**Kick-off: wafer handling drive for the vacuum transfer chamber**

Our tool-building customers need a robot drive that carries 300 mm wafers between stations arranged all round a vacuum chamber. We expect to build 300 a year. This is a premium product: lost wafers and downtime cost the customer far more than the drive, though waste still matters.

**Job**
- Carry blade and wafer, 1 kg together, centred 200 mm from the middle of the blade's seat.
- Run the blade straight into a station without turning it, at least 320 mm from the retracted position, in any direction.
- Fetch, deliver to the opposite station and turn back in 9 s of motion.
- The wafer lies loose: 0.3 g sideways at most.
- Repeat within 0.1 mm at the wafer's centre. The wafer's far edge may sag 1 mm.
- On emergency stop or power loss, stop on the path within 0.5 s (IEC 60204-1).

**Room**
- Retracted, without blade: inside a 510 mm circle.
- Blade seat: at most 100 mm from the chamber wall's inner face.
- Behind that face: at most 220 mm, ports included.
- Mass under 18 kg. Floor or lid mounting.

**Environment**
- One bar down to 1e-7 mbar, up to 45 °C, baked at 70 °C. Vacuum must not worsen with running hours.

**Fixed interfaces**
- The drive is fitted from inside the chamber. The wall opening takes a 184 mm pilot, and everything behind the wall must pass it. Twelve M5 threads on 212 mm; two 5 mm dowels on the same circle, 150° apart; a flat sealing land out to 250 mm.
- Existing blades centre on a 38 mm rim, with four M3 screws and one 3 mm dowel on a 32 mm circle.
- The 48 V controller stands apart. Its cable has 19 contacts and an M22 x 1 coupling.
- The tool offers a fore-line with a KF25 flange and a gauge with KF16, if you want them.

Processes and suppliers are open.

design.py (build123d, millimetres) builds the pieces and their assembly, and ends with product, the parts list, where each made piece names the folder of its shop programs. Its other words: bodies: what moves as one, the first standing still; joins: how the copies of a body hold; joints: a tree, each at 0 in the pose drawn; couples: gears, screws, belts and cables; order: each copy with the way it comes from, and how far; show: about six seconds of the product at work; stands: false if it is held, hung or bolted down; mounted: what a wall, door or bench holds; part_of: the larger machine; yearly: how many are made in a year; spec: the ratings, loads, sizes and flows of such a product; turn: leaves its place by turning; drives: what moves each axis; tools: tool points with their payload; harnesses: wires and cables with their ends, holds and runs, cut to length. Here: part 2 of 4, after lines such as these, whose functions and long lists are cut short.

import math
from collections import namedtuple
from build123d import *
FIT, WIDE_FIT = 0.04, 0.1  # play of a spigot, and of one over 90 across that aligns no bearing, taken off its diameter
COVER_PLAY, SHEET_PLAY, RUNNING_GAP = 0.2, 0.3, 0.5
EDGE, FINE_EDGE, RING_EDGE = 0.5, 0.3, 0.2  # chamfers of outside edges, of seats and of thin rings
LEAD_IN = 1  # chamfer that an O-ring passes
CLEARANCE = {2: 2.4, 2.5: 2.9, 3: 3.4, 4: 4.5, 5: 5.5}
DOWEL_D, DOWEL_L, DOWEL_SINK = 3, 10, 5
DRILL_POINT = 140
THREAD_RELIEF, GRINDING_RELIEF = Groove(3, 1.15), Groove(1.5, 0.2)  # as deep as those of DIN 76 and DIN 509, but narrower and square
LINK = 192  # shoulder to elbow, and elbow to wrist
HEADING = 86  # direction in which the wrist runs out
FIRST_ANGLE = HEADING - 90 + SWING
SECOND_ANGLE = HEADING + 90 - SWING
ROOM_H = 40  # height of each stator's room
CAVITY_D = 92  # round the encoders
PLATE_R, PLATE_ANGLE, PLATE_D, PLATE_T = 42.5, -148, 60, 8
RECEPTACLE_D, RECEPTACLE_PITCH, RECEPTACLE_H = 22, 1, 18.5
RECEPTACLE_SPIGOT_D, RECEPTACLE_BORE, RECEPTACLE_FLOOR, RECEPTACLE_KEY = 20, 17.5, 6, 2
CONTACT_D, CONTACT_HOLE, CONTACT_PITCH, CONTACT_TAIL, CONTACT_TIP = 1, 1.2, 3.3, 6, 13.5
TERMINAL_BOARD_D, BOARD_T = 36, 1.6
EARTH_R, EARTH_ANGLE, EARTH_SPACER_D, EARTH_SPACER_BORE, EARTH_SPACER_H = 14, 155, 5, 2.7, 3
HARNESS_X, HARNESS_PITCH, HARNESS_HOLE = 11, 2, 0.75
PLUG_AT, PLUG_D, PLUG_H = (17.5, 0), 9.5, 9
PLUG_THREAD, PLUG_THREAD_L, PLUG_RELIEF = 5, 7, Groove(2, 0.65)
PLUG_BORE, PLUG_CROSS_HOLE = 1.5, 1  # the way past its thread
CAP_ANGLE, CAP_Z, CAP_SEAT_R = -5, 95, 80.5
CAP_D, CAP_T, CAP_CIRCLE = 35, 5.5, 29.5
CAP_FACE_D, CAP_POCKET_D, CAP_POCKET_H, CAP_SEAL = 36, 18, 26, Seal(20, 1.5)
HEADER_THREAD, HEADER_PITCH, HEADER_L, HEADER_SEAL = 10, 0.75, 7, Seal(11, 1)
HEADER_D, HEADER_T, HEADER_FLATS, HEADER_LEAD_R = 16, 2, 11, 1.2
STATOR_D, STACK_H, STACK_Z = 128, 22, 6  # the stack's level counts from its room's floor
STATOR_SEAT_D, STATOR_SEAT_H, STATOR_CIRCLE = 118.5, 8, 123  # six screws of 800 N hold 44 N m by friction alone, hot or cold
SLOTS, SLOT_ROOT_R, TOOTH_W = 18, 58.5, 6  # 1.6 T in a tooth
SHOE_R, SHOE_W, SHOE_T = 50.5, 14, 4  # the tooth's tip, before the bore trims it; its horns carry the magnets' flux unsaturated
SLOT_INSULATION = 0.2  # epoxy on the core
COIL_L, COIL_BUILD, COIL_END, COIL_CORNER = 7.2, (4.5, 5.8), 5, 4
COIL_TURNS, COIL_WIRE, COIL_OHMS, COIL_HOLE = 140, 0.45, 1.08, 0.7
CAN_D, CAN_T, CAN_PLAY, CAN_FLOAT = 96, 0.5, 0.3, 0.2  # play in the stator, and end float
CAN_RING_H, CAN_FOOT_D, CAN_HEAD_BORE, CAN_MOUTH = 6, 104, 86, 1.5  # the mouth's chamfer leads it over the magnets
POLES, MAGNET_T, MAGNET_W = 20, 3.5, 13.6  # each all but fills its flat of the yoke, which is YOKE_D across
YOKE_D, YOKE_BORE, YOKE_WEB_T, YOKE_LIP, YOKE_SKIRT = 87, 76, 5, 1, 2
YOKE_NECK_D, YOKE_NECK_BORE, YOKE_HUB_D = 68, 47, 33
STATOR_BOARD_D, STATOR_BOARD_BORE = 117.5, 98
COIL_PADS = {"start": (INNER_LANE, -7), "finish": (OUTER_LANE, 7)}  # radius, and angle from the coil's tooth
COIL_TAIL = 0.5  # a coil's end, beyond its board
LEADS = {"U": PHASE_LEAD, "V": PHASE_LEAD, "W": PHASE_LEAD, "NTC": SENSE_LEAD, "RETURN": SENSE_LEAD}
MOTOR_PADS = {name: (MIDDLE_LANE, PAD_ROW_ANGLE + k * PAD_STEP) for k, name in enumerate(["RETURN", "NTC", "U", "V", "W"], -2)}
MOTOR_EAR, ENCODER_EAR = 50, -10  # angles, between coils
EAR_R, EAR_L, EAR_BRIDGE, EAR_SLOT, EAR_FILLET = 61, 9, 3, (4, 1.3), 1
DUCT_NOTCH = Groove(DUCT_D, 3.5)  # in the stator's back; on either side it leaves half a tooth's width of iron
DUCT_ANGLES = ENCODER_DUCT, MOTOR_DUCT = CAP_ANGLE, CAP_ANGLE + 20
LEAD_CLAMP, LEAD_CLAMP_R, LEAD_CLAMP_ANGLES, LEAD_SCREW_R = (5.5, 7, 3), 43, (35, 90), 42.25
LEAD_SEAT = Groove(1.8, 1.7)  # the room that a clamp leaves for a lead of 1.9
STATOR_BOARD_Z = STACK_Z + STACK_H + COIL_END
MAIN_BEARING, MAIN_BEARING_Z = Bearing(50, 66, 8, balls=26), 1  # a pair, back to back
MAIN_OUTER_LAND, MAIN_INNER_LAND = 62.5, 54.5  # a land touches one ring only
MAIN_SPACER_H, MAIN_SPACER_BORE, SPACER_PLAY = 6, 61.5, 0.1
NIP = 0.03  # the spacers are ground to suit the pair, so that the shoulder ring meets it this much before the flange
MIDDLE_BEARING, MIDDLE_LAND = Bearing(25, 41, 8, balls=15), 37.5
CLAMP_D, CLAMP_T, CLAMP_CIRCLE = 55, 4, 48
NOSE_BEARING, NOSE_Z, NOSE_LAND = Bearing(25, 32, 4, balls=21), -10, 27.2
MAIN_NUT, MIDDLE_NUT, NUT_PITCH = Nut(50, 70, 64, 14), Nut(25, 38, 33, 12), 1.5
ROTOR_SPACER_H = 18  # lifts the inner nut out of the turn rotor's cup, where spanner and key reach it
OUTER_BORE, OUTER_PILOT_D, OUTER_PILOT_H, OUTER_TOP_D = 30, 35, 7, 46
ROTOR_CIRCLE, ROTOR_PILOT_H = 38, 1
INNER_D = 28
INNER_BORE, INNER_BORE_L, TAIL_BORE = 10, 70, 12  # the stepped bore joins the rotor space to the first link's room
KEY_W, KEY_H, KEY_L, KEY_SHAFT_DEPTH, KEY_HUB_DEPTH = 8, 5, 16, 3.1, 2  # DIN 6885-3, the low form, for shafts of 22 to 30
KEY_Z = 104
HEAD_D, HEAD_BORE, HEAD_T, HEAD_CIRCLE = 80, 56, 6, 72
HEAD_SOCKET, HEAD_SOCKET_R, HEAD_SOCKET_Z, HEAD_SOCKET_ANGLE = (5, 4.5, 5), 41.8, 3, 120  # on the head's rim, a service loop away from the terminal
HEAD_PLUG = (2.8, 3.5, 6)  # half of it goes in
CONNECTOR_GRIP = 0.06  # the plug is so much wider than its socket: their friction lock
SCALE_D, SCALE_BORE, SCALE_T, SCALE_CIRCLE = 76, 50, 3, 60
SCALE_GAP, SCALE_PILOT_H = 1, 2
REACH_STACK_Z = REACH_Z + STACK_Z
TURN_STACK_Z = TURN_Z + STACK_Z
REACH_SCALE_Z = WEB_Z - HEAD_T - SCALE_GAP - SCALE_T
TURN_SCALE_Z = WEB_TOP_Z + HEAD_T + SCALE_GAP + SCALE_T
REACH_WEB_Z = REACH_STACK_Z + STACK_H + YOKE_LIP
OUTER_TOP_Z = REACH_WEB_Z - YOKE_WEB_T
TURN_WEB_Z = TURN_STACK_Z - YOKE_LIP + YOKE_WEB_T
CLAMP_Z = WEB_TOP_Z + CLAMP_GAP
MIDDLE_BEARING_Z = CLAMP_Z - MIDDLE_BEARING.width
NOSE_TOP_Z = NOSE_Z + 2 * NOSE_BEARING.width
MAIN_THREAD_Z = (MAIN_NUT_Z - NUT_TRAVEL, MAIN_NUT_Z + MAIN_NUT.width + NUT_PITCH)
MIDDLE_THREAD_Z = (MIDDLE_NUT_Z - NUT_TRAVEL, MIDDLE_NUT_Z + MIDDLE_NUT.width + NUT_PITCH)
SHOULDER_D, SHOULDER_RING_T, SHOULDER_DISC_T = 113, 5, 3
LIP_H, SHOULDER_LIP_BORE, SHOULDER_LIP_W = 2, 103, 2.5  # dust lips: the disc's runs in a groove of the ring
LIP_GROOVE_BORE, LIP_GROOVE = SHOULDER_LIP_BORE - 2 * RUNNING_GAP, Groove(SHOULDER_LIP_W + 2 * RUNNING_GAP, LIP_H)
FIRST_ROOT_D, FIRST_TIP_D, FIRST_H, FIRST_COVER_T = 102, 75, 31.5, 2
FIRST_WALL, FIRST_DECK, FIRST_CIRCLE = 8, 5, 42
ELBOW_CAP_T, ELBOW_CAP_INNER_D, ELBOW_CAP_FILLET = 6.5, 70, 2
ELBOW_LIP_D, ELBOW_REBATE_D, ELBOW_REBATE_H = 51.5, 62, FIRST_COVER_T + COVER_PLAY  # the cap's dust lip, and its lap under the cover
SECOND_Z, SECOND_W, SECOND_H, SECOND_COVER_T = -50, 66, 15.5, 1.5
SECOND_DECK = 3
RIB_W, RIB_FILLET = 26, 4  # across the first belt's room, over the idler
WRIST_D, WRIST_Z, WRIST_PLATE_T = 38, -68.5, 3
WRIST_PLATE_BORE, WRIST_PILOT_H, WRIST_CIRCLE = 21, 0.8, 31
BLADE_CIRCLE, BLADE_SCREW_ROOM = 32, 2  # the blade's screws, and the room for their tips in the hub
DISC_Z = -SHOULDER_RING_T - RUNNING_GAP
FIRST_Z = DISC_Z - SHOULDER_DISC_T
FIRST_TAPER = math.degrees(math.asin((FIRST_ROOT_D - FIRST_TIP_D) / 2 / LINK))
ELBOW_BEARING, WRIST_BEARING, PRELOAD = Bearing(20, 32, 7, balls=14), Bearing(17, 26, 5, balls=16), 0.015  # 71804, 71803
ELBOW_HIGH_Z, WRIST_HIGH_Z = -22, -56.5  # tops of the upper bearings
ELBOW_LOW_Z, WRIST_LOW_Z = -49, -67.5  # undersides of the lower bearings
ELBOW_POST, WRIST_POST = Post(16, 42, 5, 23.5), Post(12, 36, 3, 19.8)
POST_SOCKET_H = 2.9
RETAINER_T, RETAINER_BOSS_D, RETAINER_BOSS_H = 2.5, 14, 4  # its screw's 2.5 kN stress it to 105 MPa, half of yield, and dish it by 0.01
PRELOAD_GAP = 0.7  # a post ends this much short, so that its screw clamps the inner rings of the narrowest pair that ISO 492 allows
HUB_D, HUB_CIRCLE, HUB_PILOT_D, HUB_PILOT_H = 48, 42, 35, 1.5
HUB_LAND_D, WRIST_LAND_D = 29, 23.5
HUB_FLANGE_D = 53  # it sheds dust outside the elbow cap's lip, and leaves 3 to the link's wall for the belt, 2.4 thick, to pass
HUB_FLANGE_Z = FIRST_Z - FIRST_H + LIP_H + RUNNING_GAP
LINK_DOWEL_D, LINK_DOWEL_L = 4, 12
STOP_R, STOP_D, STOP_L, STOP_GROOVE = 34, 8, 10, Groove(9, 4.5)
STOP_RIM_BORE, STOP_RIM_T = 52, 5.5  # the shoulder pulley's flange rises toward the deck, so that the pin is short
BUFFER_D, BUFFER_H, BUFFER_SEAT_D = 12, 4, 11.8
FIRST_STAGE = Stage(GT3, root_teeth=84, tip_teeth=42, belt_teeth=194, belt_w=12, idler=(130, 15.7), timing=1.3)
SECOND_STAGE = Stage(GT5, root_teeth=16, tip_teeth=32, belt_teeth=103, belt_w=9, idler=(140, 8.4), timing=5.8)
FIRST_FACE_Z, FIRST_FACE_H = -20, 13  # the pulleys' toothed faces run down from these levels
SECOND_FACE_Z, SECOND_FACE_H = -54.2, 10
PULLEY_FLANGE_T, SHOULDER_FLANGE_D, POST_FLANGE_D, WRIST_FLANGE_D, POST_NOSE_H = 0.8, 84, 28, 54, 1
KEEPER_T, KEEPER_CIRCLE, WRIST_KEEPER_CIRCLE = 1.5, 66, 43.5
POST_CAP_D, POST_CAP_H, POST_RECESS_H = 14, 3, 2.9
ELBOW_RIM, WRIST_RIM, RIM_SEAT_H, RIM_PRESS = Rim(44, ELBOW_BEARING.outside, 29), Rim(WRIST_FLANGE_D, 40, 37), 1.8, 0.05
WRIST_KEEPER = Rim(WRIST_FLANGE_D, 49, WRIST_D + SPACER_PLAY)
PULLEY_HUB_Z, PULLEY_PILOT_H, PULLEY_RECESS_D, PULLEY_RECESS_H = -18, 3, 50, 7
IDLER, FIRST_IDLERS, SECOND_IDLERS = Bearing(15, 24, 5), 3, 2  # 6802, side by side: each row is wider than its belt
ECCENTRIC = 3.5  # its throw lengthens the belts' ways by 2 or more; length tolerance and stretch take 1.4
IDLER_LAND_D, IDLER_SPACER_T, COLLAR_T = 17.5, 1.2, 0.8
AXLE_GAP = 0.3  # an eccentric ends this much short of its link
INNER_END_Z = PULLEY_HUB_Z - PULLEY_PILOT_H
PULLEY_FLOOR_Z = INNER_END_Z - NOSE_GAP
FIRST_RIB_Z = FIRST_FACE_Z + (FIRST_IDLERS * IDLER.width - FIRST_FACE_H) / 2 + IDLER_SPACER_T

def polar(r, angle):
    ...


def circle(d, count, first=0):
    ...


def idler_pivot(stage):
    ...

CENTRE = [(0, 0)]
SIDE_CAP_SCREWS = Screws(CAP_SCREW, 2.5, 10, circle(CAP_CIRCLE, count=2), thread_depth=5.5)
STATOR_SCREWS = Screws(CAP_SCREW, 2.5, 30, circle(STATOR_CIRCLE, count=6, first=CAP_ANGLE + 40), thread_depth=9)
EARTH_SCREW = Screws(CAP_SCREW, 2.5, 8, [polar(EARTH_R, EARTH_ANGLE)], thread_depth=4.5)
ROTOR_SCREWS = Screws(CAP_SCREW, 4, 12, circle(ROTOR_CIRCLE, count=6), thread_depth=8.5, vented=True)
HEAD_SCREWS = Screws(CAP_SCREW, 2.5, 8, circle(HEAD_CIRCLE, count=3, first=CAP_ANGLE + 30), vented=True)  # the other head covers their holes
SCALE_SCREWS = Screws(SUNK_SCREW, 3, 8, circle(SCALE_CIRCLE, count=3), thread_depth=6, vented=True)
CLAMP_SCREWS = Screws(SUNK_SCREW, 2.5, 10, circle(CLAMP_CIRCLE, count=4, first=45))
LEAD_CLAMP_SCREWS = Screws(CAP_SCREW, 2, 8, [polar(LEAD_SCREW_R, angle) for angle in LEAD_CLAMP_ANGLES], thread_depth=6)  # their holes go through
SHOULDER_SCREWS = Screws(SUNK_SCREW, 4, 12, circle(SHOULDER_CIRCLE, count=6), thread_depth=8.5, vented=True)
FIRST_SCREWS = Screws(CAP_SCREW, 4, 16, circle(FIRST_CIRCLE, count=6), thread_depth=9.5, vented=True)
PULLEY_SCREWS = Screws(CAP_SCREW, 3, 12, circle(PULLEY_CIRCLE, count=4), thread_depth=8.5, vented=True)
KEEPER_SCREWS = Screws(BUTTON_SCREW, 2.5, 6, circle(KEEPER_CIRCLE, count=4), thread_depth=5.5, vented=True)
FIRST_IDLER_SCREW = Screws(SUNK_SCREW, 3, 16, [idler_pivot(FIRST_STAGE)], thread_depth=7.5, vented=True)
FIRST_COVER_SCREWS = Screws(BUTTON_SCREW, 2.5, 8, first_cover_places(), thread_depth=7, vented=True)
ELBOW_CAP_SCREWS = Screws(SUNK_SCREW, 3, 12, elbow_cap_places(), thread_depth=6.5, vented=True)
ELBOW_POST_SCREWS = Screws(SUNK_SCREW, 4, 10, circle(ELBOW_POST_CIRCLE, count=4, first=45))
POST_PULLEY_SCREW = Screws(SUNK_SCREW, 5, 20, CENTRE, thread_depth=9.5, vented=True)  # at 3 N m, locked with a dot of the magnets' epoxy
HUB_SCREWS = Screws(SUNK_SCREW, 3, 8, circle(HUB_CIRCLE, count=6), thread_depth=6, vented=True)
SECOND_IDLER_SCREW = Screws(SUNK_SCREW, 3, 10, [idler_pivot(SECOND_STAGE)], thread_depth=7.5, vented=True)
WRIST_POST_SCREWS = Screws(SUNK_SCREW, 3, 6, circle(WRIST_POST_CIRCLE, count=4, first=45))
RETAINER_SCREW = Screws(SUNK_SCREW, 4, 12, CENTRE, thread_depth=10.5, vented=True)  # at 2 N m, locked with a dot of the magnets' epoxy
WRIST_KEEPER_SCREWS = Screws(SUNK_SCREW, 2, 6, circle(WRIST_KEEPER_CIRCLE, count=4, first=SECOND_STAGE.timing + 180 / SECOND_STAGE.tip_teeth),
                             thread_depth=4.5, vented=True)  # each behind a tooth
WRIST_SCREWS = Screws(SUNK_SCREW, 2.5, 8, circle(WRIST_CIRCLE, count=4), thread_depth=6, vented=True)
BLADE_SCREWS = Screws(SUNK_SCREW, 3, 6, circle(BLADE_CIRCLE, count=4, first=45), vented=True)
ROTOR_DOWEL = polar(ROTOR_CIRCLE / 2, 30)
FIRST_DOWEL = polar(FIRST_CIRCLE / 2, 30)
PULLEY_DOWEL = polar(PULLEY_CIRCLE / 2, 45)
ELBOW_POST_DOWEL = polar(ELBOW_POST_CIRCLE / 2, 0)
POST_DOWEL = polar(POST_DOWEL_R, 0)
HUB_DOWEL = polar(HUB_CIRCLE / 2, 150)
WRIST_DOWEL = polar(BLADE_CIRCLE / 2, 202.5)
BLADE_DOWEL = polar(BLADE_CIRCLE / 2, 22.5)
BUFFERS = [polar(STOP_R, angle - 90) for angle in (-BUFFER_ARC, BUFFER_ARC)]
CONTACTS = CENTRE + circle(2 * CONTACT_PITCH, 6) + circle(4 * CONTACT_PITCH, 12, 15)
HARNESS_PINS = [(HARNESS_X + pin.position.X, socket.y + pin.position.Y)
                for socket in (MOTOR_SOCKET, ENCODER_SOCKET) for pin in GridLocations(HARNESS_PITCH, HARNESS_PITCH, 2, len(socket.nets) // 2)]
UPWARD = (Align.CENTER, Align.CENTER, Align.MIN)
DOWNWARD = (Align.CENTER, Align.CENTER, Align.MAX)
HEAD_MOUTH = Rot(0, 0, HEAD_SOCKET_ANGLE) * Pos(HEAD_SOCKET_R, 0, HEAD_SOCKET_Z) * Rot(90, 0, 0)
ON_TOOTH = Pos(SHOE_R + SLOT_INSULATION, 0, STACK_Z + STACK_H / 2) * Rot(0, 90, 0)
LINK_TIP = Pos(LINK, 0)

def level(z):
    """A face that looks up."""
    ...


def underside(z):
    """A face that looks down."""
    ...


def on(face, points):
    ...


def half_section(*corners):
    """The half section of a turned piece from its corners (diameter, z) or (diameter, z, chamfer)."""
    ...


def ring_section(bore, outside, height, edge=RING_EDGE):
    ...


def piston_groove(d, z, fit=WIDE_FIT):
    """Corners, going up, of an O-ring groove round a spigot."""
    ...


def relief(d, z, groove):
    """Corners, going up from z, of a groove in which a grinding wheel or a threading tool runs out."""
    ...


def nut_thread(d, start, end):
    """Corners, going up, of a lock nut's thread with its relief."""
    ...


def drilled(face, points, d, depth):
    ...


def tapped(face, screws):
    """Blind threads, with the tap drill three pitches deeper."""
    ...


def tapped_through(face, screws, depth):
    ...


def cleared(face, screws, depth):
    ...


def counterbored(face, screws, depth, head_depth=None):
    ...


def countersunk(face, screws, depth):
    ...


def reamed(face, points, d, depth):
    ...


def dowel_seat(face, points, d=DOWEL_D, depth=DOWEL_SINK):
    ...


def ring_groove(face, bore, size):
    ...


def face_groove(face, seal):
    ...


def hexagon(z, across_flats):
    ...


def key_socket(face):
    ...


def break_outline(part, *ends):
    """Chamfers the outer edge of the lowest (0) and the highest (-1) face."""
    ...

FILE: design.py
def make_evacuation_plug():
    """Three turns out, its bore and cross hole open the stator room: to helium for the cans' leak test, and to air before a cap comes off."""
    groove = -PLUG_RELIEF.width
    with BuildPart() as plug:
        revolve(half_section(
            (0, -PLUG_THREAD_L), (PLUG_THREAD, -PLUG_THREAD_L, EDGE), (PLUG_THREAD, groove), *relief(PLUG_THREAD, groove, PLUG_RELIEF),
            (PLUG_D, 0), (PLUG_D, PLUG_H, EDGE), (0, PLUG_H)), Axis.Z)
        key_socket(level(PLUG_H))
        drilled(underside(-PLUG_THREAD_L), CENTRE, PLUG_BORE, PLUG_THREAD_L)
        drilled(Pos(PLUG_THREAD / 2, 0, groove / 2) * Rot(0, 90, 0), CENTRE, PLUG_CROSS_HOLE, PLUG_THREAD)
    return plug.part


def make_side_cap():
    """Covers the encoders' sealed terminal."""
    with BuildPart() as cap:
        revolve(half_section((0, 0), (CAP_D, 0, RING_EDGE), (CAP_D, CAP_T, EDGE), (0, CAP_T)), Axis.Z)
        face_groove(underside(0), CAP_SEAL)
        cleared(level(CAP_T), SIDE_CAP_SCREWS, CAP_T)
    return cap.part


def make_receptacle():
    spigot, tail = RECEPTACLE_SPIGOT_D - FIT, -PLATE_T - CONTACT_TAIL
    with BuildPart() as receptacle:
        revolve(half_section(
            (0, -PLATE_T), (spigot, -PLATE_T), (spigot, 0), (RECEPTACLE_D, 0), (RECEPTACLE_D, RECEPTACLE_H, LEAD_IN),
            (RECEPTACLE_BORE, RECEPTACLE_H, FINE_EDGE), (RECEPTACLE_BORE, RECEPTACLE_FLOOR), (0, RECEPTACLE_FLOOR)), Axis.Z)
        with Locations(*on(level(tail), CONTACTS)):
            Cylinder(CONTACT_D / 2, CONTACT_TIP - tail, align=UPWARD)
        with Locations((RECEPTACLE_BORE / 2, 0, 0)):
            Box(RECEPTACLE_KEY, RECEPTACLE_KEY, RECEPTACLE_H - LEAD_IN, align=UPWARD)  # polarising key
    return receptacle.part


def make_sealed_terminal():
    """Takes the encoder lines from the rotor space into the stator room. It comes with its leads sealed in and is screwed home while
    they hang free. Inside, its maker forks the supply within the potting: each head has a lead of four wires, whose plug passes the hole."""
    with BuildPart() as terminal:
        revolve(half_section(
            (0, -HEADER_L), (HEADER_THREAD, -HEADER_L, EDGE), (HEADER_THREAD, 0), (HEADER_D, 0), (HEADER_D, HEADER_T), (0, HEADER_T)), Axis.Z)
        face_groove(underside(0), HEADER_SEAL)
        extrude(hexagon(HEADER_T, HEADER_FLATS), HEADER_T)
    return terminal.part


def lead_clamp_foot():
    """What the rebate leaves of a clamp's underside."""
    length, width, _ = LEAD_CLAMP
    with BuildSketch() as foot:
        Rectangle(length, width)
        with Locations((CAVITY_D / 2 - LEAD_CLAMP_R, 0)):
            Rectangle(2 * LEAD_SEAT.width, width, mode=Mode.SUBTRACT)
    return foot.sketch


def make_lead_clamp():
    """Stands on the web between an encoder head and the wall, which keep it from turning; its rebate holds the head's lead"""
    length, width, height = LEAD_CLAMP
    with BuildPart() as clamp:
        extrude(lead_clamp_foot(), LEAD_SEAT.depth)
        with Locations(level(LEAD_SEAT.depth)):
            Box(length, width, height - LEAD_SEAT.depth, align=UPWARD)
        with Locations((LEAD_SCREW_R - LEAD_CLAMP_R, 0)):
            Hole(CLEARANCE[LEAD_CLAMP_SCREWS.d] / 2)
    return clamp.part


def make_earth_spacer():
    """Joins the terminal board's earth pad to the terminal plate."""
    with BuildPart() as sleeve:
        revolve(ring_section(EARTH_SPACER_BORE, EARTH_SPACER_D, EARTH_SPACER_H), Axis.Z)
    return sleeve.part


# ================================================================ Motors
def make_stator_core(stock=0):
    """A bonded stack of laminations, with one tooth for each coil; its bore and its outside are ground."""
    with BuildPart() as core:
        with BuildSketch():
            Circle((STATOR_D - FIT) / 2 + stock)
            RegularPolygon(SLOT_ROOT_R, SLOTS, major_radius=False, rotation=CAP_ANGLE + 180 / SLOTS, mode=Mode.SUBTRACT)
            with PolarLocations(SHOE_R, SLOTS, CAP_ANGLE):
                Rectangle(STATOR_SEAT_D / 2 - SHOE_R, TOOTH_W, align=(Align.MIN, Align.CENTER))
                Rectangle(SHOE_T, SHOE_W, align=(Align.MAX, Align.CENTER))
            Circle((CAN_D + CAN_PLAY) / 2 - stock, mode=Mode.SUBTRACT)
            with Locations(*[Rot(0, 0, angle) * Pos(STATOR_D / 2, 0) for angle in DUCT_ANGLES]):
                SlotOverall(2 * DUCT_NOTCH.depth, DUCT_NOTCH.width, mode=Mode.SUBTRACT)  # cable ways, behind teeth
        extrude(amount=STACK_H)
        cleared(level(STACK_H), STATOR_SCREWS, STACK_H)
    return core.part


def make_coil():
    """One tooth's winding, about z. Both ends of its wire stand up through the stator board."""
    with BuildPart() as coil:
        for z, build in zip((0, COIL_L), COIL_BUILD):
            with BuildSketch(Plane.XY.offset(z)):
                RectangleRounded(STACK_H + 2 * COIL_END, TOOTH_W + 2 * build, COIL_CORNER)
        loft(ruled=True)
        Box(STACK_H + 2 * SLOT_INSULATION, TOOTH_W + 2 * SLOT_INSULATION, COIL_L, align=UPWARD, mode=Mode.SUBTRACT)
        with Locations(*[ON_TOOTH.inverse() * Pos(*polar(*pad), STATOR_BOARD_Z - COIL_CORNER) for pad in COIL_PADS.values()]):
            Cylinder(COIL_WIRE / 2, COIL_CORNER + BOARD_T + COIL_TAIL, align=UPWARD)
    return coil.part


def stator_board_outline():
    """A ring with two ears; a tie goes through an ear's slot and round its bridge."""
    ears = [Rot(0, 0, angle) * Pos(EAR_R, 0) for angle in (MOTOR_EAR, ENCODER_EAR)]
    with BuildSketch() as outline:
        Circle(STATOR_BOARD_D / 2)
        with Locations(*ears), Locations((EAR_BRIDGE / 2, 0)):
            Rectangle(2 * EAR_BRIDGE, EAR_L, align=(Align.MAX, Align.CENTER))
        fillet(outline.edges().filter_by(GeomType.LINE).vertices(), EAR_FILLET)
        with Locations(*ears), Locations((-(EAR_BRIDGE + EAR_SLOT[1]) / 2, 0)):
            SlotOverall(*EAR_SLOT, rotation=90, mode=Mode.SUBTRACT)
        Circle(STATOR_BOARD_BORE / 2, mode=Mode.SUBTRACT)
    return outline.sketch


def make_stator_board():
    """Joins the coils in star; carries the winding's thermistor, the motor's leads and the harnesses' ties."""
    with BuildPart() as board:
        extrude(stator_board_outline(), BOARD_T)
        for r, angle in COIL_PADS.values():
            drilled(level(BOARD_T), circle(2 * r, SLOTS, angle), COIL_HOLE, BOARD_T)
        for name, lead in LEADS.items():
            drilled(level(BOARD_T), [polar(*MOTOR_PADS[name])], lead.hole, BOARD_T)
    return board.part


def make_terminal_board():
    """Joins both harness sockets and the earth screw to the receptacle; carries the line terminations and the memory of the encoder zeros."""
    with BuildPart() as board:
        with BuildSketch():
            Circle(TERMINAL_BOARD_D / 2)
        extrude(amount=BOARD_T)
        drilled(level(BOARD_T), CONTACTS, CONTACT_HOLE, BOARD_T)
        drilled(level(BOARD_T), HARNESS_PINS, HARNESS_HOLE, BOARD_T)
        cleared(level(BOARD_T), EARTH_SCREW, BOARD_T)
    return board.part


def make_can():
    """The vacuum wall in the motor's magnetic gap, in one piece with its end rings; z = 0 on the foot ring.
    The head ring is no wider than the wall, so that the stator slides over it before the O-ring goes on."""
    bore, foot, outside, top = CAN_D - WIDE_FIT - 2 * CAN_T, CAN_FOOT_D - WIDE_FIT, CAN_D - WIDE_FIT, ROOM_H + CAN_RING_H
    with BuildPart() as can:
        revolve(half_section(
            (bore, -CAN_RING_H, CAN_MOUTH), (foot, -CAN_RING_H, EDGE), *piston_groove(CAN_FOOT_D, -CAN_RING_H / 2), (foot, 0, RING_EDGE), (outside, 0),
            *piston_groove(CAN_D, ROOM_H + CAN_RING_H / 2), (outside, top, EDGE), (CAN_HEAD_BORE, top, EDGE), (CAN_HEAD_BORE, ROOM_H, EDGE),
            (bore, ROOM_H)), Axis.Z)
    return can.part


def make_magnet():
    """Flat underneath and round on top; north and south poles take turns round the yoke."""
    with BuildPart() as magnet:
        with BuildSketch():
            with Locations(((YOKE_D + FIT) / 2, 0)):
                Rectangle(MAGNET_T, MAGNET_W, align=(Align.MIN, Align.CENTER))
            Circle(YOKE_D / 2 + MAGNET_T, mode=Mode.INTERSECT)
        extrude(amount=STACK_H)
    return magnet.part


def yoke_outline():
    """One flat for each magnet."""
    with BuildSketch() as outline:
        RegularPolygon(YOKE_D / 2, POLES, major_radius=False, rotation=180 / POLES)
    return outline.sketch


def magnet_flats(z):
    with BuildSketch(Plane.XY.offset(z)) as waste:
        Circle(CAN_D / 2)
        add(yoke_outline(), mode=Mode.SUBTRACT)
    extrude(waste.sketch, STACK_H + YOKE_SKIRT, mode=Mode.SUBTRACT)


def make_reach_rotor():
    """Magnet yoke on the outer shaft; z = 0 at the magnets' lower end."""
    web, seat, scale = REACH_WEB_Z - REACH_STACK_Z, OUTER_TOP_Z - REACH_STACK_Z, REACH_SCALE_Z - REACH_STACK_Z
    lip, pilot, top = YOKE_D + 2 * YOKE_LIP, SCALE_BORE - FIT, scale + SCALE_PILOT_H
    with BuildPart() as rotor:
        revolve(half_section(
            (YOKE_BORE, -YOKE_SKIRT, EDGE), (lip, -YOKE_SKIRT), (lip, web), (YOKE_NECK_D, web),
            (YOKE_NECK_D, scale, FINE_EDGE), (pilot, scale), (pilot, top, FINE_EDGE), (YOKE_NECK_BORE, top), (YOKE_NECK_BORE, web),
            (OUTER_BORE, web), (OUTER_BORE, seat), (OUTER_TOP_D, seat), (OUTER_TOP_D, seat - ROTOR_PILOT_H),
            (YOKE_BORE, seat - ROTOR_PILOT_H)), Axis.Z)
        magnet_flats(-YOKE_SKIRT)
        cleared(level(web), ROTOR_SCREWS, YOKE_WEB_T)
        drilled(level(web), [ROTOR_DOWEL], DOWEL_D, YOKE_WEB_T)
        tapped(level(scale), SCALE_SCREWS)
    return rotor.part


def make_turn_rotor():
    """Magnet yoke keyed to the inner shaft; z = 0 at the magnets' lower end."""
    bore, lip, pilot, top = MIDDLE_BEARING.bore, YOKE_D + 2 * YOKE_LIP, SCALE_BORE - FIT, STACK_H + YOKE_SKIRT
    foot, scale, web = CLAMP_Z - TURN_STACK_Z, TURN_SCALE_Z - TURN_STACK_Z, TURN_WEB_Z - TURN_STACK_Z
    with BuildPart() as rotor:
        revolve(half_section(
            (bore, foot, FINE_EDGE), (YOKE_HUB_D, foot, FINE_EDGE), (YOKE_HUB_D, scale - SCALE_PILOT_H), (pilot, scale - SCALE_PILOT_H, FINE_EDGE),
            (pilot, scale), (YOKE_NECK_D, scale, FINE_EDGE), (YOKE_NECK_D, -YOKE_LIP), (lip, -YOKE_LIP), (lip, top),
            (YOKE_BORE, top, EDGE), (YOKE_BORE, web), (bore, web, FINE_EDGE)), Axis.Z)
        magnet_flats(0)
        with Locations((0, 0, foot)):
            Box(bore / 2 + KEY_HUB_DEPTH, KEY_W, web - foot, align=(Align.MIN, Align.CENTER, Align.MIN), mode=Mode.SUBTRACT)
        tapped(underside(scale), SCALE_SCREWS)
    return rotor.part

# ================================================================ Shafts
def make_outer_shaft():
    """z = 0 at the face that carries the arm."""
    seat, shoulder, top = MAIN_BEARING.bore, MAIN_BEARING_Z - DISC_Z, OUTER_TOP_Z - DISC_Z
    start, end, nose = (z - DISC_Z for z in (*MAIN_THREAD_Z, NOSE_TOP_Z + RUNNING_GAP))
    with BuildPart() as shaft:
        revolve(half_section(
            (OUTER_BORE, nose), (NOSE_BEARING.outside, nose), (NOSE_BEARING.outside, -OUTER_PILOT_H, FINE_EDGE),
            (OUTER_PILOT_D - FIT, -OUTER_PILOT_H, EDGE), (OUTER_PILOT_D - FIT, 0),
            (MAIN_INNER_LAND, 0, FINE_EDGE), (MAIN_INNER_LAND, shoulder), *relief(seat, shoulder, GRINDING_RELIEF), *nut_thread(seat, start, end),
            (OUTER_TOP_D - FIT, end), (OUTER_TOP_D - FIT, top, FINE_EDGE), (OUTER_BORE, top, FINE_EDGE)), Axis.Z)
        tapped(underside(0), FIRST_SCREWS)
        dowel_seat(underside(0), [FIRST_DOWEL], LINK_DOWEL_D)
        tapped(level(top), ROTOR_SCREWS)
        dowel_seat(level(top), [ROTOR_DOWEL])
    return shaft.part


def key_seat():
    """The floor of the inner shaft's keyway."""
    with BuildSketch(Plane.YZ.offset(MIDDLE_BEARING.bore / 2 - KEY_SHAFT_DEPTH)) as seat:
        with Locations((0, KEY_Z - INNER_END_Z)):
            SlotOverall(KEY_L, KEY_W, rotation=90)
    return seat.sketch


def make_inner_shaft():
    """z = 0 at the end that carries the shoulder pulley."""
    seat, body = MIDDLE_BEARING.bore, INNER_D - FIT
    nose, shoulder, start, end = (z - INNER_END_Z for z in (NOSE_TOP_Z, MIDDLE_BEARING_Z, *MIDDLE_THREAD_Z))
    groove = nose - GRINDING_RELIEF.width
    cone = (TAIL_BORE - INNER_BORE) / 2 / math.tan(math.radians(DRILL_POINT / 2))
    with BuildPart() as shaft:
        revolve(half_section(
            (INNER_BORE, 0, EDGE), (NOSE_BEARING.bore, 0, EDGE), (NOSE_BEARING.bore, groove), *relief(NOSE_BEARING.bore, groove, GRINDING_RELIEF),
            (body, nose, EDGE), (body, shoulder), *relief(seat, shoulder, GRINDING_RELIEF), *nut_thread(seat, start, end),
            (TAIL_BORE, end, EDGE), (TAIL_BORE, INNER_BORE_L), (INNER_BORE, INNER_BORE_L - cone)), Axis.Z)
        extrude(key_seat(), KEY_H, mode=Mode.SUBTRACT)
        tapped(underside(0), PULLEY_SCREWS)
        dowel_seat(underside(0), [PULLEY_DOWEL])
    return shaft.part


def make_shoulder_ring():
    """Clamps the main bearings' outer rings; its groove takes the disc's lip. z = 0 against the flange."""
    nose, top = MAIN_BEARING.outside - FIT, MAIN_BEARING_Z + NIP
    with BuildPart() as ring:
        revolve(half_section(
            (MAIN_OUTER_LAND, -SHOULDER_RING_T, FINE_EDGE), (SHOULDER_D, -SHOULDER_RING_T, FINE_EDGE), (SHOULDER_D, 0, RING_EDGE), (nose, 0),
            (nose, top, RING_EDGE), (MAIN_OUTER_LAND, top)), Axis.Z)
        ring_groove(underside(-SHOULDER_RING_T), LIP_GROOVE_BORE, LIP_GROOVE)
        countersunk(underside(-SHOULDER_RING_T), SHOULDER_SCREWS, SHOULDER_RING_T)
    return ring.part


def make_shoulder_disc():
    """A tray that turns with the arm under the main bearings; its lip makes a labyrinth with the shoulder ring."""
    top, lip, crest = SHOULDER_DISC_T, SHOULDER_LIP_BORE + 2 * SHOULDER_LIP_W, SHOULDER_DISC_T + LIP_H
    with BuildPart() as disc:
        revolve(half_section(
            (OUTER_PILOT_D, 0, FINE_EDGE), (SHOULDER_D, 0, FINE_EDGE), (SHOULDER_D, top, FINE_EDGE), (lip, top), (lip, crest, RING_EDGE),
            (SHOULDER_LIP_BORE, crest, RING_EDGE), (SHOULDER_LIP_BORE, top), (OUTER_PILOT_D, top, FINE_EDGE)), Axis.Z)
        drilled(level(SHOULDER_DISC_T), [*FIRST_SCREWS.places, FIRST_DOWEL], CLEARANCE[FIRST_SCREWS.d], SHOULDER_DISC_T)
    return disc.part


def spacer(bore, outside, height):
    """Bears on one ring of a bearing; between two bearings, its ground length sets their preload."""
    with BuildPart() as ring:
        revolve(ring_section(bore, outside, height, min(RING_EDGE, height / 10)), Axis.Z)
    return ring.part


def make_outer_spacer():
    return spacer(MAIN_SPACER_BORE, MAIN_BEARING.outside - SPACER_PLAY, MAIN_SPACER_H)


def make_inner_spacer():
    return spacer(MAIN_BEARING.bore + SPACER_PLAY, MAIN_INNER_LAND, MAIN_SPACER_H)


def make_rotor_spacer():
    return spacer(MIDDLE_BEARING.bore + SPACER_PLAY, MIDDLE_NUT.face, ROTOR_SPACER_H)


def make_nose_spacer():
    return spacer(NOSE_BEARING.bore + SPACER_PLAY, NOSE_LAND, NOSE_Z - PULLEY_HUB_Z)


def make_elbow_spacer():
    return spacer(ELBOW_BEARING.bore + SPACER_PLAY, ELBOW_POST.shoulder, ELBOW_HIGH_Z - ELBOW_LOW_Z - 2 * ELBOW_BEARING.width - PRELOAD)


def make_wrist_spacer():
    return spacer(WRIST_BEARING.bore + SPACER_PLAY, WRIST_POST.shoulder, WRIST_HIGH_Z - WRIST_LOW_Z - 2 * WRIST_BEARING.width - PRELOAD)


def make_idler_spacer():
    return spacer(IDLER.bore + SPACER_PLAY, IDLER_LAND_D, IDLER_SPACER_T)


def make_clamp_ring():
    """Clamps the middle bearing's outer ring."""
    with BuildPart() as ring:
        revolve(ring_section(MIDDLE_LAND, CLAMP_D, CLAMP_T), Axis.Z)
        countersunk(level(CLAMP_T), CLAMP_SCREWS, CLAMP_T)
    return ring.part


def make_encoder_head():
    with BuildPart() as head:
        revolve(ring_section(HEAD_BORE, HEAD_D - FIT, HEAD_T), Axis.Z)
        counterbored(level(HEAD_T), HEAD_SCREWS, HEAD_T, HEAD_T / 2)
        with Locations(HEAD_MOUTH):
            Box(*HEAD_SOCKET, align=DOWNWARD)
            Box(*HEAD_PLUG, mode=Mode.SUBTRACT)
    return head.part


def make_encoder_plug():
    with BuildPart() as plug:
        Box(HEAD_PLUG[0] + CONNECTOR_GRIP, *HEAD_PLUG[1:])
    return plug.part


def make_encoder_scale():
    with BuildPart() as scale_ring:
        revolve(ring_section(SCALE_BORE, SCALE_D, SCALE_T, EDGE), Axis.Z)
        countersunk(level(SCALE_T), SCALE_SCREWS, SCALE_T)
    return scale_ring.part


# ================================================================ Belt stages
def pitch_r(belt, teeth):
    return teeth * belt.pitch / math.tau


def tip_d(belt, teeth):
    return round(2 * (pitch_r(belt, teeth) - belt.land), 2)


def belt_legs(stage):
    """The pitch line, anticlockwise over root pulley, tip pulley and idler: for each its centre, radius (negative on the
    belt's back), the belt's direction as it arrives, and the lengths of the wrap and of the free run after it."""
    wheels = [(Vector(0, 0), pitch_r(stage.belt, stage.root_teeth)), (Vector(LINK, 0), pitch_r(stage.belt, stage.tip_teeth)),
              (Vector(stage.idler), -IDLER.outside / 2 - stage.belt.back)]
    runs = []
    for (a, ra), (b, rb) in zip(wheels, wheels[1:] + wheels[:1]):
        span = b - a
        slant = math.asin((ra - rb) / span.length)
        runs.append((math.atan2(span.Y, span.X) + slant, span.length * math.cos(slant)))
    return [(centre, r, runs[k - 1][0], (runs[k][0] - runs[k - 1][0]) * r % (math.tau * abs(r)), runs[k][1]) for k, (centre, r) in enumerate(wheels)]


def belt_outline(stage, root_angle, tip_angle):
    """The belt as it lies on its pulleys, which stand at the angles given."""
    belt, legs = stage.belt, belt_legs(stage)
    starts = [sum(wrap + run for *_, wrap, run in legs[:k]) for k in range(4)]
    length = starts[-1]

    def point(s, out):
        s %= length
        k = max(i for i in range(3) if starts[i] <= s)
        centre, r, way, wrap, _ = legs[k]
        way += min(s - starts[k], wrap) / r
        return centre + Vector(math.sin(way), -math.cos(way)) * (r + out) + Vector(math.cos(way), math.sin(way)) * max(s - starts[k] - wrap, 0)

    meshed = []
    for (_, r, way, wrap, _), start, angle in zip(legs, starts, (root_angle, tip_angle + stage.timing)):
        first = (math.radians(angle + 90) - way) * r % belt.pitch
        meshed.append([start + first + k * belt.pitch for k in range(-2, int(wrap / belt.pitch) + 2)])
    teeth = []
    for row, following in zip(meshed, (meshed[1][0], meshed[0][0] + length)):
        count = round((following - row[-1]) / belt.pitch)
        teeth += row + [row[-1] + (following - row[-1]) * k / count for k in range(1, count)]
    half, back, inside = math.sqrt(belt.gap.depth * (belt.gap.width - belt.gap.depth)), [], []
    for (*_, wrap, run), s in zip(legs, starts):
        back.append(Edge.make_three_point_arc(*(point(s + wrap * f, belt.back) for f in (0, 0.5, 1))))
        back.append(Edge.make_line(point(s + wrap, belt.back), point(s + wrap + run, belt.back)))
    for s, following in zip(teeth, teeth[1:] + teeth[:1]):
        inside.append(Edge.make_three_point_arc(point(s - half, -belt.land), point(s, -belt.land - belt.gap.depth), point(s + half, -belt.land)))
        inside.append(Edge.make_line(point(s + half, -belt.land), point(following - half, -belt.land)))
    return Face(Wire(back), [Wire(inside)])


def make_first_belt():
    with BuildPart() as belt:
        extrude(belt_outline(FIRST_STAGE, HEADING - FIRST_ANGLE, SECOND_ANGLE - FIRST_ANGLE), FIRST_STAGE.belt_w, dir=(0, 0, 1))
    return belt.part


def make_second_belt():
    with BuildPart() as belt:
        extrude(belt_outline(SECOND_STAGE, FIRST_ANGLE - SECOND_ANGLE, HEADING - SECOND_ANGLE), SECOND_STAGE.belt_w, dir=(0, 0, 1))
    return belt.part


def tooth_gaps(belt, teeth, timing=0):
    """Of a pulley, in the plane z = 0."""
    with BuildSketch() as gaps:
        with PolarLocations(tip_d(belt, teeth) / 2, teeth, timing):
            SlotOverall(2 * belt.gap.depth, belt.gap.width)
        with PolarLocations(tip_d(belt, teeth) / 2 + belt.relief_rise, teeth, timing):
            Circle(belt.relief_d / 2)
    return gaps.sketch


def stop_groove():
    """The buffers in its ends are the reach axis's stops."""
    with BuildSketch() as groove:
        SlotArc(Edge.make_three_point_arc(BUFFERS[0], (0, -STOP_R), BUFFERS[1]), STOP_GROOVE.width)
    return groove.sketch


def make_shoulder_pulley():
    """The first belt's large pulley. It centres on the inner shaft and seats on the nose spacer alone, so that its screws clamp the nose bearings."""
    belt, teeth, socket = FIRST_STAGE.belt, FIRST_STAGE.root_teeth, NOSE_BEARING.bore + FIT
    top, seat, web = PULLEY_HUB_Z - FIRST_FACE_Z, PULLEY_FLOOR_Z - FIRST_FACE_Z, PULLEY_RECESS_H - FIRST_FACE_H
    with BuildPart() as pulley:
        revolve(half_section(
            (INNER_BORE, web), (PULLEY_RECESS_D, web), (PULLEY_RECESS_D, -FIRST_FACE_H), (tip_d(belt, teeth), -FIRST_FACE_H), (tip_d(belt, teeth), 0),
            (SHOULDER_FLANGE_D, 0), (SHOULDER_FLANGE_D, STOP_RIM_T, FINE_EDGE), (STOP_RIM_BORE, STOP_RIM_T, FINE_EDGE), (STOP_RIM_BORE, top),
            (socket, top, FINE_EDGE), (socket, seat), (INNER_BORE, seat)), Axis.Z)
        extrude(tooth_gaps(belt, teeth), -FIRST_FACE_H, mode=Mode.SUBTRACT)
        extrude(level(STOP_RIM_T) * stop_groove(), STOP_GROOVE.depth, dir=(0, 0, -1), mode=Mode.SUBTRACT)
        drilled(level(STOP_RIM_T), BUFFERS, BUFFER_SEAT_D, STOP_GROOVE.depth)
        cleared(level(seat), PULLEY_SCREWS, seat - web)
        drilled(level(seat), [PULLEY_DOWEL], DOWEL_D, seat - web)
        tapped(underside(-FIRST_FACE_H), KEEPER_SCREWS)
    return pulley.part


def make_belt_keeper():
    """The shoulder pulley's lower flange."""
    with BuildPart() as keeper:
        with BuildSketch():
            Circle(SHOULDER_FLANGE_D / 2)
            Circle(PULLEY_RECESS_D / 2, mode=Mode.SUBTRACT)
        extrude(amount=-KEEPER_T)
        cleared(level(0), KEEPER_SCREWS, KEEPER_T)
    return keeper.part


def make_stop_buffer():
    with BuildPart() as buffer:
        Cylinder(BUFFER_D / 2, BUFFER_H, align=UPWARD)
    return buffer.part


def post_section(post, deck, seat_d, shoulder, end):
    """A bearing post that hangs from a link's deck; z = 0 on its flange."""
    flange, groove = -post.flange_t, shoulder - GRINDING_RELIEF.width
    return half_section(
        (0, end), (seat_d, end, EDGE), (seat_d, groove), *relief(seat_d, groove, GRINDING_RELIEF), (post.shoulder, shoulder), (post.shoulder, flange),
        (post.flange, flange, FINE_EDGE), (post.flange, 0, FINE_EDGE), (post.pilot - FIT, 0), (post.pilot - FIT, deck, EDGE), (0, deck))


def make_elbow_post():
    """Fixed in the first link; it carries the elbow bearings and the post pulley."""
    origin = FIRST_Z - FIRST_DECK
    shoulder, end = ELBOW_HIGH_Z - origin, ELBOW_LOW_Z - POST_SOCKET_H + PRELOAD_GAP - origin
    with BuildPart() as post:
        revolve(post_section(ELBOW_POST, FIRST_DECK, ELBOW_BEARING.bore, shoulder, end), Axis.Z)
        tapped_through(level(0), ELBOW_POST_SCREWS, ELBOW_POST.flange_t)
        dowel_seat(level(0), [ELBOW_POST_DOWEL], depth=ELBOW_POST.flange_t)
        tapped(underside(end), POST_PULLEY_SCREW)
        dowel_seat(underside(end), [POST_DOWEL])
    return post.part


def make_elbow_hub():
    """The first belt's small pulley; it carries the second link."""
    belt, teeth, bore, width, pilot = FIRST_STAGE.belt, FIRST_STAGE.tip_teeth, ELBOW_BEARING.outside, ELBOW_BEARING.width, HUB_PILOT_D - FIT
    face, flange, high, low = (z - FIRST_FACE_Z for z in (SECOND_Z, HUB_FLANGE_Z, ELBOW_HIGH_Z - width, ELBOW_LOW_Z + width))
    with BuildPart() as hub:
        revolve(half_section(
            (bore, face - HUB_PILOT_H, FINE_EDGE), (pilot, face - HUB_PILOT_H, FINE_EDGE), (pilot, face), (HUB_D, face, FINE_EDGE), (HUB_D, flange),
            (HUB_FLANGE_D, flange, FINE_EDGE), (HUB_FLANGE_D, -FIRST_FACE_H, EDGE), (tip_d(belt, teeth), -FIRST_FACE_H), (tip_d(belt, teeth), 0),
            (bore, 0, FINE_EDGE), (bore, high), (HUB_LAND_D, high), (HUB_LAND_D, low), (bore, low)), Axis.Z)
        extrude(tooth_gaps(belt, teeth, FIRST_STAGE.timing), -FIRST_FACE_H, mode=Mode.SUBTRACT)
        tapped(underside(face), HUB_SCREWS)
        dowel_seat(underside(face), [HUB_DOWEL], depth=DOWEL_L - SECOND_DECK)
    return hub.part


def rim_section(size, press=0):
    """A pulley's loose flange, with its boss below z = 0."""
    seat = size.seat + press
    return half_section(
        (size.bore, -RIM_SEAT_H), (seat, -RIM_SEAT_H, RING_EDGE), (seat, 0), (size.outside, 0, RING_EDGE), (size.outside, PULLEY_FLANGE_T, RING_EDGE),
        (size.bore, PULLEY_FLANGE_T, RING_EDGE))


def hub_rim(size):
    """A toothed hub's upper flange. It is pressed in, further than the room above would let it come out."""
    with BuildPart() as rim:
        revolve(rim_section(size, RIM_PRESS), Axis.Z)
    return rim.part


def make_elbow_rim():
    return hub_rim(ELBOW_RIM)


def make_wrist_rim():
    return hub_rim(WRIST_RIM)


def make_wrist_keeper():
    """The wrist hub's lower flange. With it off, the belt slides along the teeth and the hub stays on its bearings."""
    with BuildPart() as keeper:
        revolve(rim_section(WRIST_KEEPER), Axis.Z)
        countersunk(underside(-RIM_SEAT_H), WRIST_KEEPER_SCREWS, RIM_SEAT_H + PULLEY_FLANGE_T)
    return keeper.part


def make_post_pulley():
    """The second belt's fixed pulley; its screw draws the elbow bearings' inner rings up to their spacer."""
    belt, teeth, nose, socket = SECOND_STAGE.belt, SECOND_STAGE.root_teeth, ELBOW_POST.shoulder, ELBOW_BEARING.bore + FIT
    top = ELBOW_LOW_Z - SECOND_FACE_Z
    floor = top - POST_SOCKET_H
    with BuildPart() as pulley:
        revolve(half_section(
            (0, -SECOND_FACE_H), (tip_d(belt, teeth), -SECOND_FACE_H), (tip_d(belt, teeth), 0), (POST_FLANGE_D, 0), (POST_FLANGE_D, top - POST_NOSE_H),
            (nose, top - POST_NOSE_H), (nose, top), (socket, top), (socket, floor), (0, floor)), Axis.Z)
        extrude(tooth_gaps(belt, teeth), -SECOND_FACE_H, mode=Mode.SUBTRACT)
        drilled(underside(-SECOND_FACE_H), CENTRE, POST_CAP_D, POST_RECESS_H)
        cleared(underside(-SECOND_FACE_H), POST_PULLEY_SCREW, SECOND_FACE_H + floor)
        reamed(level(floor), [POST_DOWEL], DOWEL_D, DOWEL_L - DOWEL_SINK)
    return pulley.part


def end_washer(outside, thickness, recess_d, boss_h, screw):
    """A thin disc whose boss takes the screw's head into a recess; z = 0 at the boss's root."""
    boss = recess_d - COVER_PLAY
    with BuildPart() as washer:
        revolve(half_section(
            (0, -thickness), (outside, -thickness, RING_EDGE), (outside, 0, RING_EDGE), (boss, 0), (boss, boss_h, RING_EDGE), (0, boss_h)), Axis.Z)
        countersunk(underside(-thickness), screw, thickness + boss_h)
    return washer.part


def make_post_cap():
    """The post pulley's lower flange."""
    return end_washer(POST_FLANGE_D, PULLEY_FLANGE_T, POST_CAP_D, POST_CAP_H, POST_PULLEY_SCREW)


def make_wrist_post():
    """Fixed in the second link; it carries the wrist bearings."""
    origin = SECOND_Z - SECOND_DECK
    shoulder, end = WRIST_HIGH_Z - origin, WRIST_LOW_Z + PRELOAD_GAP - origin
    with BuildPart() as post:
        revolve(post_section(WRIST_POST, SECOND_DECK, WRIST_BEARING.bore, shoulder, end), Axis.Z)
        tapped_through(level(0), WRIST_POST_SCREWS, WRIST_POST.flange_t)
        tapped(underside(end), RETAINER_SCREW)
        drilled(underside(end), CENTRE, RETAINER_BOSS_D, RETAINER_BOSS_H)
    return post.part


def make_wrist_hub():
    """The second belt's large pulley; it carries the wrist plate, and its teeth rise round the post's flange."""
    belt, teeth, bore, width = SECOND_STAGE.belt, SECOND_STAGE.tip_teeth, WRIST_BEARING.outside, WRIST_BEARING.width
    face, recess, high, low = (z - SECOND_FACE_Z for z in (WRIST_Z, WRIST_HIGH_Z, WRIST_HIGH_Z - width, WRIST_LOW_Z + width))
    with BuildPart() as hub:
        revolve(half_section(
            (bore, face, FINE_EDGE), (WRIST_D, face, FINE_EDGE), (WRIST_D, -SECOND_FACE_H),
            (tip_d(belt, teeth), -SECOND_FACE_H), (tip_d(belt, teeth), 0), (WRIST_RIM.seat, 0, FINE_EDGE), (WRIST_RIM.seat, recess), (bore, recess, FINE_EDGE),
            (bore, high), (WRIST_LAND_D, high), (WRIST_LAND_D, low), (bore, low)), Axis.Z)
        extrude(tooth_gaps(belt, teeth, SECOND_STAGE.timing), -SECOND_FACE_H, mode=Mode.SUBTRACT)
        tapped(underside(face), WRIST_SCREWS)
        tapped(underside(-SECOND_FACE_H), WRIST_KEEPER_SCREWS)
        cleared(underside(face), BLADE_SCREWS, BLADE_SCREW_ROOM)
        reamed(underside(face), [WRIST_DOWEL], DOWEL_D, DOWEL_L - WRIST_PLATE_T + RUNNING_GAP)
    return hub.part


def make_wrist_retainer():
    """Its screw draws the wrist bearings' inner rings up to their spacer; the boss, sunk into the post, keeps it flat."""
    return end_washer(WRIST_POST.shoulder, RETAINER_T, RETAINER_BOSS_D, RETAINER_BOSS_H, RETAINER_SCREW)


def make_wrist_plate():
    """Dowelled to the hub. The user's blade centres on its rim, takes its heading from a reamed hole and is screwed to its underside."""
    pilot, blade_side = WRIST_BEARING.outside - FIT, underside(-WRIST_PLATE_T)
    with BuildPart() as plate:
        revolve(half_section(
            (WRIST_PLATE_BORE, -WRIST_PLATE_T, FINE_EDGE), (WRIST_D, -WRIST_PLATE_T, FINE_EDGE), (WRIST_D, 0, FINE_EDGE), (pilot, 0),
            (pilot, WRIST_PILOT_H, RING_EDGE), (WRIST_PLATE_BORE, WRIST_PILOT_H)), Axis.Z)
        countersunk(blade_side, WRIST_SCREWS, WRIST_PLATE_T)
        tapped_through(blade_side, BLADE_SCREWS, WRIST_PLATE_T)
        dowel_seat(blade_side, [WRIST_DOWEL], depth=WRIST_PLATE_T)
        drilled(blade_side, [BLADE_DOWEL], DOWEL_D, WRIST_PLATE_T)
    return plate.part


def in_eccentric(screw):
    return screw._replace(places=[(-ECCENTRIC, 0)])


def eccentric(bearings, screw):
    """An idler's axle: a hexagon key turns it to tighten the belt. A screw through the deck then clamps collar, inner rings and spacer to the link."""
    length = bearings * IDLER.width + IDLER_SPACER_T - AXLE_GAP
    with BuildPart() as axle:
        revolve(half_section(
            (0, -COLLAR_T), (IDLER_LAND_D, -COLLAR_T, RING_EDGE), (IDLER_LAND_D, 0), (IDLER.bore, 0), (IDLER.bore, length, RING_EDGE), (0, length)), Axis.Z)
        tapped(level(length), in_eccentric(screw))
        key_socket(Pos(ECCENTRIC, 0) * underside(-COLLAR_T))
    return axle.part


def make_first_eccentric():
    return eccentric(FIRST_IDLERS, FIRST_IDLER_SCREW)


def make_second_eccentric():
    return eccentric(SECOND_IDLERS, SECOND_IDLER_SCREW)


# ================================================================ Links
def beside_the_rib(room, stage):
    """The two ends of a belt room, which go up to the deck."""
    x, _ = idler_pivot(stage)
    with BuildSketch() as ends:
        add(room)
        with Locations((x, 0)):
            Rectangle(RIB_W, FIRST_ROOT_D, mode=Mode.SUBTRACT)
        fillet(ends.vertices().filter_by_position(Axis.X, x - RIB_W, x + RIB_W), RIB_FILLET)
    return ends.sketch


def first_outline(inset=0):
    root, tip = FIRST_ROOT_D / 2 - inset, FIRST_TIP_D / 2 - inset
    (ax, ay), (bx, by) = polar(root, 90 - FIRST_TAPER), polar(tip, 90 - FIRST_TAPER)
    with BuildSketch() as outline:
        with BuildLine():
            ThreePointArc((ax, ay), (-root, 0), (ax, -ay))
            Line((ax, -ay), (LINK + bx, -by))
            ThreePointArc((LINK + bx, -by), (LINK + tip, 0), (LINK + bx, by))
            Line((LINK + bx, by), (ax, ay))
        make_face()
    return outline.sketch


def make_first_link():
    """z = 0 on its deck; the belt room opens downward."""
    room, rib, deck, rim = first_outline(FIRST_WALL), FIRST_RIB_Z - FIRST_Z, level(0), underside(-FIRST_H)
    with BuildPart() as link:
        extrude(first_outline(), -FIRST_H)
        break_outline(link.part, 0, -1)
        extrude(level(rib) * room, -FIRST_H, mode=Mode.SUBTRACT)
        extrude(level(-FIRST_DECK) * beside_the_rib(room, FIRST_STAGE), -FIRST_H, mode=Mode.SUBTRACT)
        countersunk(deck, FIRST_IDLER_SCREW, -rib)
        tapped(rim, FIRST_COVER_SCREWS)
        drilled(deck, CENTRE, OUTER_PILOT_D, FIRST_DECK)
        cleared(deck, FIRST_SCREWS, FIRST_DECK)
        drilled(deck, [FIRST_DOWEL], LINK_DOWEL_D, FIRST_DECK)
        dowel_seat(deck, [(STOP_R, 0)], STOP_D, FIRST_DECK)
        with Locations(LINK_TIP):
            drilled(deck, CENTRE, ELBOW_POST.pilot, FIRST_DECK)
            countersunk(deck, ELBOW_POST_SCREWS, FIRST_DECK)
            drilled(deck, [ELBOW_POST_DOWEL], DOWEL_D, FIRST_DECK)
            tapped(rim, ELBOW_CAP_SCREWS)
    return link.part


def make_first_cover():
    with BuildPart() as cover:
        with BuildSketch():
            add(first_outline())
            with Locations((LINK, 0)):
                Circle(ELBOW_REBATE_D / 2 + SHEET_PLAY, mode=Mode.SUBTRACT)
            with Locations((LINK - ELBOW_CAP_FILLET, 0)):
                Rectangle(FIRST_TIP_D, FIRST_ROOT_D, align=(Align.MIN, Align.CENTER), mode=Mode.SUBTRACT)
        extrude(amount=-FIRST_COVER_T)
        cleared(level(0), FIRST_COVER_SCREWS, FIRST_COVER_T)
    return cover.part


def elbow_cap_outline(inner_d):
    """Its inner half is set back between the cover's horns."""
    with BuildSketch() as outline:
        Circle(FIRST_TIP_D / 2)
        Rectangle(FIRST_TIP_D, FIRST_ROOT_D, align=(Align.MAX, Align.CENTER), mode=Mode.SUBTRACT)
        Circle(inner_d / 2)
        fillet([v for v in outline.vertices() if math.isclose(abs(v.Y), inner_d / 2)], ELBOW_CAP_FILLET)
    return outline.sketch
